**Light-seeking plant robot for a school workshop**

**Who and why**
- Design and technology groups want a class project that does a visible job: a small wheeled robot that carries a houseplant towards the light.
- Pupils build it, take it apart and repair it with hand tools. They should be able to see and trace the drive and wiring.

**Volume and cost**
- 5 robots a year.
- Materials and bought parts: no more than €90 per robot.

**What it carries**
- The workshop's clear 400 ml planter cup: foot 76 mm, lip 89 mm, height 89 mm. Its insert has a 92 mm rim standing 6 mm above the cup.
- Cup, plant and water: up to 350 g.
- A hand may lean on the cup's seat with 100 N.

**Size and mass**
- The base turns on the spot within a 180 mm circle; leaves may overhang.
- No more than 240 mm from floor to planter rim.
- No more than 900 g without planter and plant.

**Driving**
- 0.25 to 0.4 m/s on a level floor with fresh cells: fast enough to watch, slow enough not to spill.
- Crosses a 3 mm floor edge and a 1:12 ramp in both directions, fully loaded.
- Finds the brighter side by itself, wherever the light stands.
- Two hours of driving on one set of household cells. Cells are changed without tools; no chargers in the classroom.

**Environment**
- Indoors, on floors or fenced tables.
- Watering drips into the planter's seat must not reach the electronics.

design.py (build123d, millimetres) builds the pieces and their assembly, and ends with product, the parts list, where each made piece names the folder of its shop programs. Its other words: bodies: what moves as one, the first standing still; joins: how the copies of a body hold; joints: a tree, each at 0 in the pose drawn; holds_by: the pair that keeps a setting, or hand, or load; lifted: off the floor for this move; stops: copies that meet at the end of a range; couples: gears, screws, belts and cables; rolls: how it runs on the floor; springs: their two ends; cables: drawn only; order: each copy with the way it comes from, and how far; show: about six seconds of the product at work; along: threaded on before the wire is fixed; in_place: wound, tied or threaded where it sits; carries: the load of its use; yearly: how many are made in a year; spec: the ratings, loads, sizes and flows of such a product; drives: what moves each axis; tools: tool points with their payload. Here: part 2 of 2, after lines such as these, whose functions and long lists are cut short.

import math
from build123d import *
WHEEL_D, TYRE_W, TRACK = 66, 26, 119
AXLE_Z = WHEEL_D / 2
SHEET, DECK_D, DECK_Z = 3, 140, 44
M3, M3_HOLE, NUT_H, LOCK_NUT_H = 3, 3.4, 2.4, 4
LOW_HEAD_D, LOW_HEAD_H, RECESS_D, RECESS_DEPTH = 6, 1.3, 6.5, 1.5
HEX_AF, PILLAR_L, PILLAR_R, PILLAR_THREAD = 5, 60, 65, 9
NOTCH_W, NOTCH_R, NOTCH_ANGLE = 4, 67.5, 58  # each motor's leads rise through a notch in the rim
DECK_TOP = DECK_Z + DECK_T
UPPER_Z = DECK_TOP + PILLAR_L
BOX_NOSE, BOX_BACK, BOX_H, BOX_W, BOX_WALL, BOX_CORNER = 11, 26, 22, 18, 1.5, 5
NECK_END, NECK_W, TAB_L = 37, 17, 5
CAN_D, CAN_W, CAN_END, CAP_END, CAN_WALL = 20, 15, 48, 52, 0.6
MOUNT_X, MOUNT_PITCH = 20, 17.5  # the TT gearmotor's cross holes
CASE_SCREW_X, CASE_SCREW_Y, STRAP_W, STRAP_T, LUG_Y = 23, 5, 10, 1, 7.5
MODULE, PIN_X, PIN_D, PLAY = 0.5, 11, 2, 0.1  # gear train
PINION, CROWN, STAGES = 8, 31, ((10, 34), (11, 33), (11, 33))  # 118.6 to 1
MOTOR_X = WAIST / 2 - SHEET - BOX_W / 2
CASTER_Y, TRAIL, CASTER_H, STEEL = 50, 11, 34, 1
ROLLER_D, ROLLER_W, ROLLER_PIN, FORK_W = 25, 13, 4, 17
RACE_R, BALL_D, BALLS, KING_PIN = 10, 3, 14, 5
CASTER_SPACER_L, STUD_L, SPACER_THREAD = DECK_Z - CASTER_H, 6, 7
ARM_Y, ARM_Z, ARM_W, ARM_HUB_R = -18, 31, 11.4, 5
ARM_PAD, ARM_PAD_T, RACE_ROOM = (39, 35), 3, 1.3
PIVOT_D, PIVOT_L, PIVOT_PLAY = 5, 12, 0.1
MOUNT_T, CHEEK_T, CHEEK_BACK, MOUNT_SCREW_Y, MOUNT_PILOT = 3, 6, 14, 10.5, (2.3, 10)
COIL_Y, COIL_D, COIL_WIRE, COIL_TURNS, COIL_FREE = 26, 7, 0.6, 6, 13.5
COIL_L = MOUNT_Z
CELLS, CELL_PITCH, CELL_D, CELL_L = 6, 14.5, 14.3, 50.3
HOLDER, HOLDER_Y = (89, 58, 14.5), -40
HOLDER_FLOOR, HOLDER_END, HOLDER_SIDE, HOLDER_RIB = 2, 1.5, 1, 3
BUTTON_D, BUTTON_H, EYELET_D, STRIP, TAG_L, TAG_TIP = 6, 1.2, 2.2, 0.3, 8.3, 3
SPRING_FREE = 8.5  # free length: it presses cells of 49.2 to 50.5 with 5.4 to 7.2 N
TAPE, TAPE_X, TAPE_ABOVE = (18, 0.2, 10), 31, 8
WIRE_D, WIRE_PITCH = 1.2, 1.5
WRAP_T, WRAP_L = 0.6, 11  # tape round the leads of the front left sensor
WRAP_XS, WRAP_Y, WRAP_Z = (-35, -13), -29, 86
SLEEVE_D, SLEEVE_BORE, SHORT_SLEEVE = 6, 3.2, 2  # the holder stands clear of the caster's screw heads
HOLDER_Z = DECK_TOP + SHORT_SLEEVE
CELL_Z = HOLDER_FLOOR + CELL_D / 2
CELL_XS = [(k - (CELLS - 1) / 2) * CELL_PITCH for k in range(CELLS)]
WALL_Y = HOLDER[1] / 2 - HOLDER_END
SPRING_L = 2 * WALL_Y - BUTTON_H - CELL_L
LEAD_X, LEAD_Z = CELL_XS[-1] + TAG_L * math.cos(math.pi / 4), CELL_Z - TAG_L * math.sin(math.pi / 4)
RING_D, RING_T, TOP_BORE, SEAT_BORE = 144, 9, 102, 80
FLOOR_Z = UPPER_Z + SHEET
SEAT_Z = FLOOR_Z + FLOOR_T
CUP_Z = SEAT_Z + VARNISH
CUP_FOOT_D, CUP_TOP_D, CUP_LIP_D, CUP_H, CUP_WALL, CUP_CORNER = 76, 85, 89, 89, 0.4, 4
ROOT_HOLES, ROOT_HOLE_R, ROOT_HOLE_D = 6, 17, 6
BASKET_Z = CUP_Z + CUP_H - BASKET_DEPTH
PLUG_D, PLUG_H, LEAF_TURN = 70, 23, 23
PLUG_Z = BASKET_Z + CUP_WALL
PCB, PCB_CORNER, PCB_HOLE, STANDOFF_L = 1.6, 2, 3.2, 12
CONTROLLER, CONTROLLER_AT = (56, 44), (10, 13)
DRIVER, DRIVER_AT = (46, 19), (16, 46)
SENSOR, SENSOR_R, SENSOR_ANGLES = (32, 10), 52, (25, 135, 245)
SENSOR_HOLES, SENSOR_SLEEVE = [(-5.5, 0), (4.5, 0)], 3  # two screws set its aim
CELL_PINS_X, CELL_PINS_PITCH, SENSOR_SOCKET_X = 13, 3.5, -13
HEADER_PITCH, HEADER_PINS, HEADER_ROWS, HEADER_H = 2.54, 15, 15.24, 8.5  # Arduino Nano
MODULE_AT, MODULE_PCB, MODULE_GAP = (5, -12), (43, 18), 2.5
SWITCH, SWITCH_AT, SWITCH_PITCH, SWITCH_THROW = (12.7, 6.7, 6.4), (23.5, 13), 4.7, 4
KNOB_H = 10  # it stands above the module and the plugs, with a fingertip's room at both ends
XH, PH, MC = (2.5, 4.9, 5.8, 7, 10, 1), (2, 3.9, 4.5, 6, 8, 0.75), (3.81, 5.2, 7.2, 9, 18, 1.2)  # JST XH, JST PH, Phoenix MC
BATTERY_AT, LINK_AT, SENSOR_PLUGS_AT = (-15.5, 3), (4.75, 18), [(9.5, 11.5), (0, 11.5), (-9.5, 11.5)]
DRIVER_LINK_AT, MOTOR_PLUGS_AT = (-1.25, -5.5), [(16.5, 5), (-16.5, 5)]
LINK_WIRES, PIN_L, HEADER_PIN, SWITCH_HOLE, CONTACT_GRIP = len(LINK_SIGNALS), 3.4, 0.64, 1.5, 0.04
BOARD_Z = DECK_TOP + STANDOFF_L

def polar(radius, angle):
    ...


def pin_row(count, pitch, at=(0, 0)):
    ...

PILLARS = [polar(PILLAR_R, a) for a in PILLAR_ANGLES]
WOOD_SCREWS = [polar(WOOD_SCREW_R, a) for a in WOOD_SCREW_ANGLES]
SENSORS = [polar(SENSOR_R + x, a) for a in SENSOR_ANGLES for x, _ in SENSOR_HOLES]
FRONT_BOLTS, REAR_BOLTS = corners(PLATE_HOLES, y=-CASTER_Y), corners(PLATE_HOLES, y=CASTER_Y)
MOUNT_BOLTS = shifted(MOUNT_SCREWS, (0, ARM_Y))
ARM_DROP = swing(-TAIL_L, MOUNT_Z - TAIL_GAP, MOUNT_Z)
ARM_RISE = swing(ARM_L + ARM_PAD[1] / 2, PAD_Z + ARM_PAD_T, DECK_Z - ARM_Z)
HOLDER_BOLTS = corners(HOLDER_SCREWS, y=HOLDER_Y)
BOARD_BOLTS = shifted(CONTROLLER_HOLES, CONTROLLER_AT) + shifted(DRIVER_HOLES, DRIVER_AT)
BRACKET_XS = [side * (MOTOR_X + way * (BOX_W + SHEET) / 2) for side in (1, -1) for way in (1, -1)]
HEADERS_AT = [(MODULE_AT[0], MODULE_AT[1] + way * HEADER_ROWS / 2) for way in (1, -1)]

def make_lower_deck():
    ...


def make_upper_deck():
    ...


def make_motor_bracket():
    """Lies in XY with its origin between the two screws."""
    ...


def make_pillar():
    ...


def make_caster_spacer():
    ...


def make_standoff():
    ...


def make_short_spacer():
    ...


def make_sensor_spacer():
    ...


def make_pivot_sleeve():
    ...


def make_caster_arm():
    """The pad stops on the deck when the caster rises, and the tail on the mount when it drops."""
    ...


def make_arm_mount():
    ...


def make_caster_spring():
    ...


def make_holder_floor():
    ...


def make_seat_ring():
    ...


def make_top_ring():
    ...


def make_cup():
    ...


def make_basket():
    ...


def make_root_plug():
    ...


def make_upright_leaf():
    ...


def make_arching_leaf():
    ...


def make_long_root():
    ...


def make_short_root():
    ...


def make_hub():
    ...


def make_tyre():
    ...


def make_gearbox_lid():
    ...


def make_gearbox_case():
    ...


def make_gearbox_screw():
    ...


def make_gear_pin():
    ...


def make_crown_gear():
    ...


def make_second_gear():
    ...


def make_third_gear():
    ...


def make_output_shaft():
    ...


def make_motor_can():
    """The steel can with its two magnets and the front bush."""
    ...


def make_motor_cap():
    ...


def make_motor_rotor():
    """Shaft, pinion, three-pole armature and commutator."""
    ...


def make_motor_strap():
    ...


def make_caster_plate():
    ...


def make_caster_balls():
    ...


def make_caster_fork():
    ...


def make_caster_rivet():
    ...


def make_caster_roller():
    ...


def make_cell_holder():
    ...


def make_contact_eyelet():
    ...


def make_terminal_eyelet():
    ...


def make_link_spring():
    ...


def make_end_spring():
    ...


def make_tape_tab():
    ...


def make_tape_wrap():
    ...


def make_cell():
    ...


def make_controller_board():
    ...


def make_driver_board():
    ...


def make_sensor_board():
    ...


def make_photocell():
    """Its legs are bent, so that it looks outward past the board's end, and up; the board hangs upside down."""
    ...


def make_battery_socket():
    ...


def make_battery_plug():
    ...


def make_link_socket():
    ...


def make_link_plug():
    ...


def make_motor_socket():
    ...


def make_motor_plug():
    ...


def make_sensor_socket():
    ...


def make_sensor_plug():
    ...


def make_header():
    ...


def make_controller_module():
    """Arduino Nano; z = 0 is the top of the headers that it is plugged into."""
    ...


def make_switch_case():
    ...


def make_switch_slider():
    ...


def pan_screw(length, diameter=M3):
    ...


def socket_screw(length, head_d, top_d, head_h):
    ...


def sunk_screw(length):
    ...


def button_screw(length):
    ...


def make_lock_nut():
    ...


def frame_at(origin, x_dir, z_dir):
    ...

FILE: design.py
def upright(points, z):
    return [Pos(x, y, z) for x, y in points]


def inverted(points, z):
    return [Pos(x, y, z) * Rot(180, 0, 0) for x, y in points]


SIDES = {"right": 1, "left": -1}
ENDS = ("front", "rear")
MOTORS = [frame_at((side * MOTOR_X, 0, AXLE_Z), (0, 1, 0), (side, 0, 0)) for side in SIDES.values()]
WHEELS = [motor * Pos(0, 0, TRACK / 2 - MOTOR_X) for motor in MOTORS]
MOTOR_BOLTS = [motor * Pos(MOUNT_X, side * way * MOUNT_PITCH / 2) for motor, side in zip(MOTORS, SIDES.values()) for way in (1, -1)]
CASTERS = [Pos(0, -CASTER_Y), Pos(0, CASTER_Y)]
ARM = Pos(0, ARM_Y, ARM_Z)
PIVOT = ARM * Rot(0, 90, 0)
ROLLERS = [caster * Pos(0, -TRAIL, ROLLER_D / 2) * Rot(0, 90, 0) for caster in CASTERS]
FRONT_WALL = [frame_at((x, HOLDER_Y - WALL_Y, HOLDER_Z + CELL_Z), (1, 0, 0), (0, 1, 0)) for x in CELL_XS]
REAR_WALL = [frame_at((x, HOLDER_Y + WALL_Y, HOLDER_Z + CELL_Z), (1, 0, 0), (0, -1, 0)) for x in CELL_XS]
MINUS_WALL = [(FRONT_WALL if k % 2 else REAR_WALL)[k] for k in range(CELLS)]
PLUS_WALL = [(REAR_WALL if k % 2 else FRONT_WALL)[k] for k in range(CELLS)]
ON_CONTROLLER, ON_DRIVER = Pos(*CONTROLLER_AT, BOARD_Z + PCB), Pos(*DRIVER_AT, BOARD_Z + PCB)
SENSOR_BOARDS = [Rot(0, 0, a) * Pos(SENSOR_R, 0, UPPER_Z - SENSOR_SLEEVE) * Rot(180, 0, 0) for a in SENSOR_ANGLES]
BATTERY_PLUG = ON_CONTROLLER * Pos(*BATTERY_AT)
LINK_PLUGS = [ON_CONTROLLER * Pos(*LINK_AT), ON_DRIVER * Pos(*DRIVER_LINK_AT)]
MOTOR_PLUGS = [ON_DRIVER * Pos(*at) for at in MOTOR_PLUGS_AT]
SENSOR_PLUGS = [ON_CONTROLLER * Pos(*at) for at in SENSOR_PLUGS_AT] + [place * Pos(SENSOR_SOCKET_X, 0, PCB) * Rot(0, 0, 90) for place in SENSOR_BOARDS]
SWITCH_PLACE = ON_CONTROLLER * Pos(*SWITCH_AT) * Rot(0, 0, 90)
LEAVES = Pos(0, 0, PLUG_Z + PLUG_H) * Rot(0, 0, LEAF_TURN)
ROOTS = [Pos(0, 0, PLUG_Z) * Rot(0, 0, k * 360 / ROOT_HOLES) for k in range(ROOT_HOLES)]


def copies_of(piece, places):
    return [place * piece for place in places]


if __name__ == "__main__":
    lock_nut = make_lock_nut()
    on_pin = [motor * Pos(PIN_X, 0) for motor in MOTORS]
    assembly = Compound(children=[
        Pos(0, 0, DECK_Z) * make_lower_deck(),  # Lower deck-1
        Pos(0, 0, UPPER_Z) * make_upper_deck(),  # Upper deck-1
        *copies_of(make_pillar(), upright(PILLARS, DECK_TOP)),  # Pillar
        *copies_of(pan_screw(10), inverted(PILLARS, DECK_Z) + upright(PILLARS, FLOOR_Z)),  # Pillar screw
        Pos(0, 0, FLOOR_Z) * make_holder_floor(),  # Holder floor-1
        Pos(0, 0, SEAT_Z) * make_seat_ring(),  # Seat ring-1
        Pos(0, 0, SEAT_Z + RING_T) * make_top_ring(),  # Top ring-1
        *copies_of(pan_screw(19, 2.9), inverted(WOOD_SCREWS, UPPER_Z)),  # Ring screw
        Pos(0, 0, CUP_Z) * make_cup(),  # Cup-1
        Pos(0, 0, BASKET_Z) * make_basket(),  # Basket-1
        Pos(0, 0, PLUG_Z) * make_root_plug(),  # Root plug-1
        LEAVES * make_upright_leaf(),  # Upright leaf-1
        LEAVES * make_arching_leaf(),  # Arching leaf-1
        *copies_of(make_long_root(), ROOTS[1::2]),  # Long root
        *copies_of(make_short_root(), ROOTS[0::2]),  # Short root
        *copies_of(make_motor_bracket(), [frame_at((x - SHEET / 2, MOUNT_X, AXLE_Z), (0, 1, 0), (1, 0, 0)) for x in BRACKET_XS]),  # Motor bracket
        *copies_of(button_screw(30), [bolt * Pos(0, 0, BOX_W / 2 + SHEET) for bolt in MOTOR_BOLTS]),  # Motor screw
        *copies_of(lock_nut, [bolt * Pos(0, 0, -BOX_W / 2 - SHEET) * Rot(180, 0, 0) for bolt in MOTOR_BOLTS]),  # Motor nut
        *copies_of(make_gearbox_case(), MOTORS),  # Gearbox case
        *copies_of(make_gearbox_lid(), MOTORS),  # Gearbox lid
        *copies_of(make_gearbox_screw(), [m * Pos(CASE_SCREW_X, way * CASE_SCREW_Y, BOX_W / 2 - 2) for m in MOTORS for way in (1, -1)]),  # Gearbox screw
        *copies_of(make_gear_pin(), on_pin),  # Gear pin
        *copies_of(make_crown_gear(), on_pin),  # Crown gear
        *copies_of(make_second_gear(), MOTORS),  # Second gear
        *copies_of(make_third_gear(), on_pin),  # Third gear
        *copies_of(make_output_shaft(), MOTORS),  # Output shaft
        *copies_of(make_motor_can(), MOTORS),  # Motor can
        *copies_of(make_motor_rotor(), MOTORS),  # Motor rotor
        *copies_of(make_motor_cap(), MOTORS),  # Motor cap
        *copies_of(make_motor_strap(), MOTORS),  # Motor strap
        *copies_of(make_hub(), WHEELS),  # Hub
        *copies_of(make_tyre(), WHEELS),  # Tyre
        *copies_of(make_caster_spacer(), upright(FRONT_BOLTS, CASTER_H)),  # Caster spacer
        *copies_of(button_screw(10), upright(FRONT_BOLTS, DECK_TOP)),  # Caster screw
        *copies_of(lock_nut, inverted(FRONT_BOLTS + REAR_BOLTS, CASTER_H - STEEL)),  # Caster nut
        ARM * make_caster_arm(),  # Caster arm-1
        *copies_of(sunk_screw(10), upright(REAR_BOLTS, CASTER_H + ARM_PAD_T)),  # Arm screw
        ARM * make_arm_mount(),  # Arm mount-1
        *copies_of(pan_screw(13, 2.9), upright(MOUNT_BOLTS, DECK_TOP)),  # Mount screw
        ARM * Pos(0, COIL_Y) * make_caster_spring(),  # Caster spring-1
        PIVOT * Pos(0, 0, -PIVOT_L / 2) * make_pivot_sleeve(),  # Pivot sleeve-1
        PIVOT * Pos(0, 0, PIVOT_L / 2 + CHEEK_T) * button_screw(30),  # Pivot screw-1
        PIVOT * Pos(0, 0, -PIVOT_L / 2 - CHEEK_T) * Rot(180, 0, 0) * lock_nut,  # Pivot nut-1
        *copies_of(make_caster_plate(), CASTERS),  # Caster plate
        *copies_of(make_caster_balls(), CASTERS),  # Caster balls
        *copies_of(make_caster_fork(), CASTERS),  # Caster fork
        *copies_of(make_caster_rivet(), ROLLERS),  # Caster rivet
        *copies_of(make_caster_roller(), ROLLERS),  # Caster roller
        Pos(0, HOLDER_Y, HOLDER_Z) * make_cell_holder(),  # Cell holder-1
        *copies_of(make_contact_eyelet(), PLUS_WALL[1:]),  # Contact eyelet
        *copies_of(make_terminal_eyelet(), [PLUS_WALL[0] * Rot(0, 0, 135), MINUS_WALL[-1] * Rot(0, 0, 45)]),  # Terminal eyelet
        *copies_of(make_link_spring(), MINUS_WALL[:-1]),  # Link spring
        MINUS_WALL[-1] * make_end_spring(),  # End spring-1
        *copies_of(make_cell(), [wall * Pos(0, 0, SPRING_L) for wall in MINUS_WALL]),  # Cell
        Pos(TAPE_X, HOLDER_Y + HOLDER[1] / 2, HOLDER_Z + HOLDER[2] + TAPE_ABOVE) * make_tape_tab(),  # Tape tab-1
        *copies_of(make_tape_wrap(), upright([(x, WRAP_Y) for x in WRAP_XS], WRAP_Z)),  # Tape wrap
        *copies_of(make_short_spacer(), upright(HOLDER_BOLTS, DECK_TOP)),  # Short spacer
        *copies_of(sunk_screw(16), upright(HOLDER_BOLTS, HOLDER_Z + HOLDER_FLOOR)),  # Holder screw
        *copies_of(lock_nut, inverted(HOLDER_BOLTS, DECK_Z)),  # Holder nut
        Pos(*CONTROLLER_AT, BOARD_Z) * make_controller_board(),  # Controller board-1
        Pos(*DRIVER_AT, BOARD_Z) * make_driver_board(),  # Driver board-1
        *copies_of(make_standoff(), upright(BOARD_BOLTS, DECK_TOP)),  # Standoff
        *copies_of(socket_screw(8, LOW_HEAD_D, LOW_HEAD_D - 1, LOW_HEAD_H), inverted(BOARD_BOLTS, DECK_Z + RECESS_DEPTH)),  # Standoff screw
        *copies_of(pan_screw(6), upright(BOARD_BOLTS, BOARD_Z + PCB)),  # Board screw
        *copies_of(make_header(), [ON_CONTROLLER * Pos(*at) for at in HEADERS_AT]),  # Header
        ON_CONTROLLER * Pos(*MODULE_AT, HEADER_H) * make_controller_module(),  # Controller module-1
        SWITCH_PLACE * make_switch_case(),  # Switch case-1
        SWITCH_PLACE * Pos(SWITCH_THROW / 2, 0) * make_switch_slider(),  # Switch slider-1
        BATTERY_PLUG * make_battery_socket(),  # Battery socket-1
        BATTERY_PLUG * make_battery_plug(),  # Battery plug-1
        *copies_of(make_link_socket(), LINK_PLUGS),  # Link socket
        *copies_of(make_link_plug(), LINK_PLUGS),  # Link plug
        *copies_of(make_motor_socket(), MOTOR_PLUGS),  # Motor socket
        *copies_of(make_motor_plug(), MOTOR_PLUGS),  # Motor plug
        *copies_of(make_sensor_socket(), SENSOR_PLUGS),  # Sensor socket
        *copies_of(make_sensor_plug(), SENSOR_PLUGS),  # Sensor plug
        *copies_of(make_sensor_board(), SENSOR_BOARDS),  # Sensor board
        *copies_of(make_photocell(), [place * Pos(CELL_PINS_X, 0, PCB) for place in SENSOR_BOARDS]),  # Photocell
        *copies_of(pan_screw(12), upright(SENSORS, FLOOR_Z)),  # Sensor screw
        *copies_of(make_sensor_spacer(), inverted(SENSORS, UPPER_Z)),  # Sensor spacer
        *copies_of(lock_nut, [place * Pos(*at, PCB) for place in SENSOR_BOARDS for at in SENSOR_HOLES]),  # Sensor nut
    ])


# ---------------------------------------------------------------- the product

UP, DOWN = [0, 0, 1], [0, 0, -1]
CHARRED = "black MDF"
GEARMOTOR, CASTER = "DC gear motor TT, 6 V 1.2 W, 90 rpm, with its 1:120 gearbox", "swivel castor 25 mm"
WHEEL, CELL_HOLDER = "wheel 66 x 26 with tyre, for the TT shaft", f"cell holder 6 x AA, its springs {SPRING_FREE} mm free and {SPRING_L:.1f} fitted"
SLIDE_SWITCH, FERN = f"slide switch SS12D10 3 A, knob {KNOB_H} mm", "fern in a root plug"
GEARMOTOR_PARTS = {"Gearbox case": ("#f2b705 plastic", 4), "Gearbox lid": ("#f2b705 plastic", 4), "Gearbox screw": ("zinc steel", 0.3),
                   "Gear pin": ("steel", 0.4), "Crown gear": ("white plastic", 0.5), "Second gear": ("white plastic", 0.6),
                   "Third gear": ("white plastic", 0.6), "Output shaft": ("white plastic", 1.4), "Motor can": ("zinc steel", 9),
                   "Motor rotor": ("copper", 7), "Motor cap": ("black plastic", 1.2), "Motor strap": ("clear", 0.7)}
CASTER_PARTS = {"Caster plate": ("zinc steel", 11), "Caster balls": ("steel", 1.6), "Caster fork": ("zinc steel", 9),
                "Caster rivet": ("zinc steel", 2), "Caster roller": ("#ece6d4 plastic", 6)}


def names(piece, *numbers):
    """Copies by their numbers, or with one number, so many from the first."""
    return [f"{piece}-{k}" for k in (range(1, numbers[0] + 1) if len(numbers) == 1 else range(numbers[0], numbers[1] + 1))]


def made(folder, material, finish, **more):
    return {"folder": folder, "material": material, "finish": finish, **more}


def bought(name, finish, grams, **more):
    return {"bought": name, "finish": finish, "grams": grams, **more}


def thread(male, start, end):
    return {"male": male, "d": M3, "pitch": 0.5, "from": [0, 0, start], "to": [0, 0, end]}


def put(copies, way=UP, travel=40):
    return {"put": copies, "from": way, "travel": travel}


def point(place, x=0, y=0, z=0):
    return [round(v, 2) for v in (place * Pos(x, y, z)).position]


def way_of(place, x, y, z):
    return [b - a for a, b in zip(point(place), point(place, x, y, z))]


def pole(place, series, poles, k):
    return point(place, pin_row(poles, series[0])[k][0], 0, series[4] - 1)


def wire(colour, start, leaving, via, end, arriving=DOWN, d=WIRE_D):
    """A lead on the frame; it passes each point of via in line with its neighbours."""
    points = [Vector(*p) for p in (start, *via, end)]
    ways = [leaving, *[tuple(((b - a).normalized() + (c - b).normalized()).normalized()) for a, b, c in zip(points, points[1:], points[2:])], arriving]
    return {"d": d, "finish": f"{colour} plastic", "through": [["frame", list(p), list(w)] for p, w in zip(points, ways)]}


def cell_lead(colour, k, loop):
    """From its tag along a bottom corner of the holder, out through the rear wall, and in a loop to the plug."""
    x, z = (-LEAD_X, LEAD_X)[k], HOLDER_Z + LEAD_Z
    way_out = [(x, HOLDER_Y + WALL_Y + past, z) for past in (-10, 0, 3)] + [(x, HOLDER_Y + WALL_Y + 12, z + 5), (x, HOLDER_Y + WALL_Y + 17, z + 13)]
    return wire(colour, (x, HOLDER_Y - WALL_Y + TAG_TIP, z), (0, 1, 0), way_out + loop, pole(BATTERY_PLUG, MC, 2, k), d=1.4)


def arch(start, end, radius):
    """A half circle along Y, from start over to above end."""
    (x, y, z), way = start, math.copysign(1, start[1] - end[1])
    return [(x + (end[0] - x) * a / 180, (y + end[1]) / 2 + way * polar(radius, a)[0], z + polar(radius, a)[1]) for a in range(0, 181, 45)]


def link_wire(colour, k):
    (x, y, z), end = [pole(place, XH, LINK_WIRES, k) for place in LINK_PLUGS]
    return wire(colour, (x, y, z), UP, arch((x, y, z + 3), end, (end[1] - y) / 2), end)


def motor_lead(colour, n, k):
    """From its lug out to the rim, up through the notch, and in a bow to the plug."""
    side, way, end = (1, -1)[n], (1, -1)[k], pole(MOTOR_PLUGS[n], XH, 2, k)
    x, y = polar(NOTCH_R - 0.7 * way, NOTCH_ANGLE)
    under = [(34.2, 56.2, 41.5)] if k == 0 else [(34.6, 57, 27), (x, y, 31)]
    rise = [(side * px, py, pz) for px, py, pz in (*under, (x, y, DECK_Z), (x, y, DECK_TOP), (x, y + 1.5, BOARD_Z))]
    bow = arch((end[0] + 1, y + 3, 75), end, (y + 3 - end[1]) / 2) if side > 0 else [(-31, y, 72 - way), (-17, 53, 81 - way), (end[0] - 3, end[1], 78 - way)]
    return wire(colour, point(MOTORS[n], CAP_END + 3, side * way * LUG_Y), (*polar(side, side * 25), 0), rise + bow, end)


def sensor_lead(colour, n, k):
    """The three leads lie side by side at their plugs, and one above the other between."""
    route, spread = SENSOR_ROUTES[n], k - 1
    steps = [way_of(SENSOR_PLUGS[n + 3], PH[0], 0, 0), *[(0, 0, WIRE_PITCH)] * (len(route) - 3), *[(PH[0], 0, 0)] * 2]
    return wire(colour, pole(SENSOR_PLUGS[n + 3], PH, 3, k), DOWN,
                [tuple(Vector(*p) + Vector(*step) * spread) for p, step in zip(route, steps)], pole(SENSOR_PLUGS[n], PH, 3, k))


def drive_train(side, k):
    """Bodies, joints and couples of one gearmotor, from the wheel back to the rotor."""
    axis, motor = [1, 0, 0], MOTORS[k - 1]
    train = [("wheel", "Output shaft", 0, axis, None),
             ("third gear", "Third gear", PIN_X, axis, -STAGES[2][1] / STAGES[2][0]),
             ("second gear", "Second gear", 0, axis, -STAGES[1][1] / STAGES[1][0]),
             ("crown gear", "Crown gear", PIN_X, axis, -STAGES[0][1] / STAGES[0][0]),
             ("rotor", "Motor rotor", NECK_END, [0, SIDES[side], 0], CROWN / PINION)]
    bodies = {f"{side} {name}": [f"{piece}-{k}"] for name, piece, *_ in train}
    bodies[f"{side} wheel"] += [f"Hub-{k}", f"Tyre-{k}"]
    joints = [{"name": f"{side} {name}", "type": "hinge", "on": "frame", "moves": f"{side} {name}", "at": point(motor, x), "axis": axis} for name, _, x, axis, _ in train]
    couples = [{"follows": f"{side} {b[0]}", "drive": f"{side} {a[0]}", "ratio": b[4], "between": [f"{b[1]}-{k}", f"{a[1]}-{k}"], "unit": True} for a, b in zip(train, train[1:])]
    return bodies, joints, couples


TRAINS = [drive_train(side, k) for k, side in enumerate(SIDES, 1)]
TAPED_RUN = [(x, WRAP_Y, WRAP_Z) for x in (WRAP_XS[0] - WRAP_L, WRAP_XS[0] - WRAP_L / 2, WRAP_XS[1] + WRAP_L / 2, WRAP_XS[1] + WRAP_L)]
SENSOR_ROUTES = [
    [(32.5, 15, 90), (22, 7, 91), (26, -6, 91), (42, -11, 90), (50, -25, 88), (38, -38, 85), (20, -32, 84), (13, -16, 88), (15, 0, 97), (19.5, 15, 97), (19.5, 24.5, 86)],
    [(-30, 30, 90), (-41, 38, 89), (-55, 29, 88), (-62, 8, 85), (-54, -11, 82), (-37, -14, 84), (-23, -8, 91), (-10, -8, 101), (4, 2, 102), (10, 15, 98), (10, 24.5, 86)],
    [(-18, -38.5, 90), (-25, -47, 90), (-36, -40, 95), (-41, -22, 98), (-52, -16, 93), (-55, -26, 87), *TAPED_RUN, (6, -21, 87), (3, -6, 92), (0.5, 13, 96), (0.5, 24.5, 86)]]
SENSOR_COLOURS = [("#c8501e", "#e8dcc8", "black"), ("red", "green", "black"), ("red", "#d9b54a", "black")]

product = {
    "name": "Post-Plant plant-carrying robot",
    "yearly": 5,
    "pieces": {
        "Lower deck": made("lower_deck", "acrylic", "clear"),
        "Upper deck": made("upper_deck", "acrylic", "clear"),
        "Motor bracket": made("motor_bracket", "acrylic", "clear"),
        "Caster arm": made("caster_arm", "PA12", "black plastic"),
        "Arm mount": made("arm_mount", "PA12", "black plastic"),
        "Caster spring": made("caster_spring", "spring steel", "steel"),
        "Holder floor": made("holder_floor", "MDF", CHARRED),
        "Seat ring": made("seat_ring", "MDF", CHARRED),
        "Top ring": made("top_ring", "MDF", "MDF", inside=CHARRED),
        "Controller board": made("controller_board", "FR4", "black plastic"),
        "Driver board": made("driver_board", "FR4", "#b01818 plastic"),
        "Sensor board": made("sensor_board", "FR4", "black plastic"),
        "Pillar": bought(f"brass hexagon spacer M3 x {PILLAR_L}, female-female", "brass", 10, material="brass C360",
                         threads=[thread(False, 0, PILLAR_THREAD), thread(False, PILLAR_L, PILLAR_L - PILLAR_THREAD)]),
        "Caster spacer": bought(f"brass hexagon spacer M3 x {CASTER_SPACER_L} + {STUD_L}, male-female", "brass", 1.8, material="brass C360",
                                threads=[thread(True, 0, -STUD_L), thread(False, CASTER_SPACER_L, CASTER_SPACER_L - SPACER_THREAD)]),
        "Standoff": bought(f"brass hexagon spacer M3 x {STANDOFF_L}, tapped through", "brass", 1.5, material="brass C360", threads=[thread(False, 0, STANDOFF_L)]),
        "Short spacer": bought(f"nylon spacer {SLEEVE_D} x {SLEEVE_BORE} x {SHORT_SLEEVE}", "black plastic", 0.05, material="PA6"),
        "Sensor spacer": bought(f"nylon spacer {SLEEVE_D} x {SLEEVE_BORE} x {SENSOR_SLEEVE}", "black plastic", 0.07, material="PA6"),
        "Pivot sleeve": bought(f"brass spacer sleeve {PIVOT_D} x {SLEEVE_BORE} x {PIVOT_L}", "brass", 1.2, material="brass C360"),
        "Cup": bought("clear PET cup 400 ml", "clear", 15, material="PET"),
        "Basket": bought("clear PET plant insert with root holes, for the 400 ml cup", "clear", 9, material="PET"),
        "Hub": bought(WHEEL, "#f0a500 plastic", 13, material="ABS"),
        "Tyre": bought(WHEEL, "black rubber", 18, material="rubber"),
        **{name: bought(GEARMOTOR, *look) for name, look in GEARMOTOR_PARTS.items()},
        **{name: bought(CASTER, *look) for name, look in CASTER_PARTS.items()},
        "Cell holder": bought(CELL_HOLDER, "black plastic", 15, material="ABS"),
        "Contact eyelet": bought(CELL_HOLDER, "nickel", 0.2, material="brass C260"),
        "Terminal eyelet": bought(CELL_HOLDER, "nickel", 0.2, material="brass C260"),
        "Link spring": bought(CELL_HOLDER, "nickel", 0.2, material="spring steel", flexible=True),
        "End spring": bought(CELL_HOLDER, "nickel", 0.2, material="spring steel", flexible=True),
        "Cell": {"bought": "CELL AA", "finish": "#1c1a20 paint", "grams": 23},
        "Tape tab": bought("masking tape 18 mm", "#d8c48c plastic", 0.1, material="card"),
        "Tape wrap": bought("masking tape 18 mm", "#d8c48c plastic", 0.1, material="card"),
        "Controller module": bought("Arduino Nano v3 module 5 V", "#14161c plastic", 6),
        "Header": bought("female header 1 x 15, 2.54 pitch", "black plastic", 1.2),
        "Switch case": bought(SLIDE_SWITCH, "black plastic", 1.2),
        "Switch slider": bought(SLIDE_SWITCH, "black plastic", 0.3),
        "Battery socket": bought("Phoenix MCV 1,5/2-G-3.81 socket 8 A", "#1e46d2 plastic", 0.8),
        "Battery plug": bought("Phoenix MC 1,5/2-ST-3.81 plug 8 A", "#1e46d2 plastic", 1.6),
        "Link socket": bought("JST XH socket, 10 poles, 3 A", "black plastic", 1),
        "Link plug": bought("JST XH plug, 10 poles, 3 A", "black plastic", 1),
        "Motor socket": bought("JST XH socket, 2 poles, 3 A", "red plastic", 0.3),
        "Motor plug": bought("JST XH plug, 2 poles, 3 A", "red plastic", 0.3),
        "Sensor socket": bought("JST PH socket, 3 poles", "black plastic", 0.2),
        "Sensor plug": bought("JST PH plug, 3 poles", "black plastic", 0.2),
        "Photocell": bought("photoresistor GL5528", "#c8a070 plastic", 0.2),
        "Root plug": bought(FERN, "#3a2414 paint", 70, prop=True),
        "Upright leaf": bought(FERN, "#5d7a14 paint", 2, prop=True),
        "Arching leaf": bought(FERN, "#74901c paint", 3, prop=True),
        "Long root": bought(FERN, "#a88458 paint", 1.5, prop=True, material="cord"),
        "Short root": bought(FERN, "#8c6c48 paint", 0.6, prop=True, material="cord"),
        # Screws through acrylic are drawn to 0.08 N m, which is 10 MPa under a spacer's end. A nylon patch or lock nut keeps them, since liquid locker crazes acrylic.
        "Pillar screw": {"bought": "ISO7045 M3x10"},
        "Caster screw": {"bought": "ISO7380 M3x10"},
        "Holder screw": {"bought": "ISO10642 M3x16"},
        "Sensor screw": {"bought": "ISO7045 M3x12"},
        "Arm screw": {"bought": "ISO10642 M3x10"},
        "Pivot screw": {"bought": "ISO7380 M3x30"},
        "Mount screw": {"bought": "TAPPING 2.9x13"},
        "Motor screw": {"bought": "ISO7380 M3x30"},
        "Board screw": {"bought": "ISO7045 M3x6"},
        "Standoff screw": bought("extra-low head screw M3x8", "zinc steel", 0.6, threads=[thread(True, 0, -8)]),
        "Ring screw": {"bought": "TAPPING 2.9x19"},
        **{f"{use} nut": {"bought": "ISO10511 M3"} for use in ("Motor", "Caster", "Pivot", "Holder", "Sensor")},
    },
    "bodies": {
        "frame": ["Lower deck-1"],
        **{name: copies for bodies, _, _ in TRAINS for name, copies in bodies.items()},
        **{f"{end} fork": [f"Caster fork-{k}", f"Caster balls-{k}", f"Caster rivet-{k}"] for k, end in enumerate(ENDS, 1)},
        **{f"{end} roller": [f"Caster roller-{k}"] for k, end in enumerate(ENDS, 1)},
        "rear arm": ["Caster arm-1", "Caster plate-2", *names("Arm screw", 4), *names("Caster nut", 5, 8)],
        "slider": ["Switch slider-1"],
    },
    "joins": [
        ["Holder floor-1", "Seat ring-1", "glue"], ["Seat ring-1", "Top ring-1", "glue"], ["Tape tab-1", "Cell holder-1", "glue"],
        ["Cup-1", "Holder floor-1", "rests"], ["Basket-1", "Cup-1", "rests"], ["Root plug-1", "Basket-1", "rests"],
        # The eyelets are rolled over the springs' eyes, as rivets
        *[[f"Link spring-{k}", f"Contact eyelet-{k}", "crimp"] for k in range(1, CELLS)], ["End spring-1", "Terminal eyelet-2", "crimp"],
        *[[cell, "Cell holder-1", "rests"] for cell in names("Cell", CELLS)],  # each is also pressed endwise by its spring
        *[[f"Hub-{k}", f"Output shaft-{k}", "press"] for k in (1, 2)],
        *[[copy, "Controller board-1", "solder"] for copy in ["Switch case-1", "Battery socket-1", "Link socket-1", *names("Header", 2), *names("Sensor socket", 3)]],
        *[[copy, "Driver board-1", "solder"] for copy in ["Link socket-2", *names("Motor socket", 2)]],
        *[[copy, f"Sensor board-{k}", "solder"] for k in (1, 2, 3) for copy in (f"Photocell-{k}", f"Sensor socket-{k + 3}")],
        # The module and the plugs are held by sprung contacts, and pull out by hand
        *[["Controller module-1", header, "press"] for header in names("Header", 2)],
        *[[f"{use} plug-{k + 1}", f"{use} socket-{k + 1}", "press"] for use, count in (("Battery", 1), ("Link", 2), ("Motor", 2), ("Sensor", 6)) for k in range(count)],
    ],

    "joints": [
        *[joint for _, joints, _ in TRAINS for joint in joints],
        {"name": "rear arm", "type": "hinge", "on": "frame", "moves": "rear arm", "at": point(ARM), "axis": [1, 0, 0], "range": [ARM_DROP, ARM_RISE],
         "lifted": True},  # it drops onto its stop when the robot is picked up
        *[{"name": f"{end} swivel", "type": "hinge", "on": body, "moves": f"{end} fork", "at": point(caster, z=CASTER_H - BALL_D), "axis": UP}
          for end, caster, body in zip(ENDS, CASTERS, ("frame", "rear arm"))],
        *[{"name": f"{end} roller", "type": "hinge", "on": f"{end} fork", "moves": f"{end} roller", "at": point(roller), "axis": [1, 0, 0]} for end, roller in zip(ENDS, ROLLERS)],
        {"name": "power", "type": "slide", "on": "frame", "moves": "slider", "at": point(SWITCH_PLACE, z=SWITCH[2]), "axis": [0, 1, 0], "range": [-SWITCH_THROW, 0],
         "holds_by": ["Switch slider-1", "Switch case-1"]},
    ],
    "stops": [
        *[{"joint": "power", "at": end, "between": ["Switch slider-1", "Switch case-1"]} for end in (-SWITCH_THROW, 0)],
        {"joint": "rear arm", "at": ARM_DROP, "between": ["Caster arm-1", "Arm mount-1"]},
        {"joint": "rear arm", "at": ARM_RISE, "between": ["Caster arm-1", "Lower deck-1"]},
    ],
    "springs": [{"copy": "Caster spring-1", "from": ["rear arm", point(ARM, y=COIL_Y)], "to": ["frame", point(ARM, y=COIL_Y, z=COIL_L)]}],
    "couples": [couple for _, _, couples in TRAINS for couple in couples],
    "drives": [{"joint": f"{side} wheel", "by": [f"Gearbox case-{k}", f"Output shaft-{k}"], "rated": 0.078, "peak": 0.15, "speed": 540} for k, side in enumerate(SIDES, 1)],
    "tools": [{"on": "Holder floor-1", "at": [0, 0, SEAT_Z + CUP_H / 2], "payload_kg": 0.35}],
    "carries": [{"on": ["Holder floor-1"], "newtons": 3.5}],
    "rolls": {"along": [0, 1, 0], "wheels": [["right wheel", "Tyre-1"], ["left wheel", "Tyre-2"], ["front roller", "Caster roller-1"], ["rear roller", "Caster roller-2"]]},
    # Supply rails:
    #   VBAT  9 V, 0.5 A running and 2 A for a moment: six AA cells, battery plug, resettable fuse F1 (holds 1.1 A, trips at 2.2 A, 16 V),
    #         transistor Q1, which blocks reversed cells, and switch SW1. The switch cuts both drives.
    #   +5V   40 mA for the module's 5 V pin and the light sensors, from low-drop regulator U1 behind diode D2 and reservoir C3.
    #         It keeps 4.5 V while VBAT is over 4.9 V, and bridges deeper dips for 10 ms.
    # Right motor: bridge A of the DRV8833, by the leads to Motor plug-1. Left motor: bridge B, by those to Motor plug-2.
    #   Each bridge is limited to 1 A, and its pulse width to two thirds, which gives 6 V. Speed changes by 0.5 m/s2 at most.
    #   Inputs A4 and A5 read the two shunts: over 0.4 A for half a second is a blocked wheel. The robot stops, backs off and turns, and after
    #   three tries, or on the driver's fault line (D11), it puts the bridges to sleep. A reset by the watchdog does the same.
    # Driver board: VBAT, ground, four bridge inputs, sleep, fault and both motor currents, by the ten link wires.
    # Light sensors 1 to 3: inputs A2, A1 and A0, by three leads each from Sensor plug-4 to -6 to Sensor plug-1 to -3.
    #   The leads are about 200 long and lie in loops, so that the top can stand beside the base while they are plugged in.
    # There is no brake, encoder, edge sensor or fan: the robot runs on the floor or on a fenced table.
    "cables": [
        cell_lead("red", 0, [(-39, 6, 77), (-31, 9, 87), (-18, 14, 91)]),
        cell_lead("black", 1, [(40, 4, 76), (31, 4, 84), (14, 8, 88), (0, 14, 88)]),
        *[link_wire(colour, k) for k, colour in enumerate(("brown", "grey", "green", "blue", "red", "black", "yellow", "orange", "white", "grey"))],
        *[motor_lead(colour, n, k) for n in (0, 1) for k, colour in enumerate(("red", "black"))],
        *[sensor_lead(colour, n, k) for n, colours in enumerate(SENSOR_COLOURS) for k, colour in enumerate(colours)],
    ],
    "order": [
        put(["Lower deck-1"]),
        put(names("Caster spacer", 4), DOWN), put(names("Caster screw", 4)),
        put(names("Standoff", 6)), put(names("Standoff screw", 6), DOWN),
        put(["Arm mount-1"], DOWN), put(names("Mount screw", 2)),
        {"group": "arm", "steps": [put(["Caster arm-1"]), put(["Pivot sleeve-1"], [1, 0, 0], 20), put([f"{name}-2" for name in CASTER_PARTS], DOWN),
                                   put(names("Arm screw", 4)), put(names("Caster nut", 5, 8), DOWN)]},
        put(["Caster spring-1"], DOWN), put(["@arm"], DOWN), put(["Pivot screw-1"], [1, 0, 0]), put(["Pivot nut-1"], [-1, 0, 0], 10),
        {"group": "driver", "steps": [put(["Driver board-1"]), put(["Link socket-2", *names("Motor socket", 2)])]},
        put(["@driver"]), put(names("Board screw", 5, 6)),
        {"group": "controller", "steps": [put(["Controller board-1"]), put(["Battery socket-1", "Link socket-1", *names("Header", 2), *names("Sensor socket", 3)]),
                                          put(["Switch case-1", "Switch slider-1"])]},
        put(names("Motor bracket", 4)),
        put(["@controller"]), put(names("Board screw", 4)), put(["Controller module-1"]),
        *[step for k, side in enumerate(SIDES.values(), 1) for step in (
            put([f"{name}-{k}" for name in GEARMOTOR_PARTS if name != "Gearbox screw"] + names("Gearbox screw", 2 * k - 1, 2 * k), DOWN),
            put([f"Motor screw-{2 * k - 1}"], [side, 0, 0]), {"put": [f"Motor nut-{2 * k - 1}"], "path": [[-side * 6.5, 0, 0], [0, 0, -40]]},
            put([f"Motor screw-{2 * k}"], [side, 0, 0]), put([f"Motor nut-{2 * k}"], [-side, 0, 0], 8))],
        put([f"{name}-1" for name in CASTER_PARTS], DOWN), put(names("Caster nut", 4), DOWN),
        put(names("Short spacer", 4)),
        put(["Cell holder-1", *names("Contact eyelet", 5), *names("Terminal eyelet", 2), *names("Link spring", 5), "End spring-1"]),
        put(names("Holder screw", 4)), put(names("Holder nut", 4), DOWN), put(["Tape tab-1"]),
        put(names("Cell", CELLS)[0::2]), put(names("Cell", CELLS)[1::2]),
        put(["Battery plug-1", *names("Link plug", 2), *names("Motor plug", 2)]),
        {"group": "wood", "steps": [put(["Holder floor-1"]), put(["Seat ring-1"]), put(["Top ring-1"])]},
        *[{"group": f"sensor {k}", "steps": [put([f"Sensor board-{k}"]), put([f"Photocell-{k}", f"Sensor socket-{k + 3}"], DOWN)]} for k in (1, 2, 3)],
        {"group": "top", "steps": [
            put(["Upper deck-1"]), put(names("Sensor screw", 6)), put(names("Sensor spacer", 6), DOWN),
            put([f"@sensor {k}" for k in (1, 2, 3)], DOWN), put(names("Sensor nut", 6), DOWN),
            put(names("Pillar", 4), DOWN), put(names("Pillar screw", 5, 8)), put(["@wood"]), put(names("Ring screw", 3), DOWN),
            put(names("Sensor plug", 4, 6), DOWN)]},
        put(names("Sensor plug", 3)),  # with the top standing behind the base
        *[{"put": [copy], "in_place": "wound"} for copy in names("Tape wrap", 2)],
        put(["@top"], UP, 60), put(names("Pillar screw", 4), DOWN),
        *[put([f"Hub-{k}", f"Tyre-{k}"], [side, 0, 0]) for k, side in enumerate(SIDES.values(), 1)],
        put(["Cup-1"]), put(["Basket-1"], UP, 60),
        put(["Root plug-1", "Upright leaf-1", "Arching leaf-1"], UP, 60),
        *[{"put": [copy], "in_place": "threaded"} for copy in names("Long root", 3) + names("Short root", 3)],
    ],
    "show": [
        {"move": {"roll": 220}, "seconds": 2.3},
        {"move": {"roll": 185, "front swivel": 180, "rear swivel": -180}, "seconds": 0.7},
        {"move": {"roll": -35}, "seconds": 2.3},
        {"move": {"roll": 0, "front swivel": 0, "rear swivel": 0}, "seconds": 0.7},
    ],
    "spec": {"grams": 780, "volts": 9, "watts": 4.5, "run_hours": 2,
             "loads": [{"on": "Holder floor-1", "newtons": 100, "way": DOWN, "at": [0, 0, SEAT_Z]}]},
}
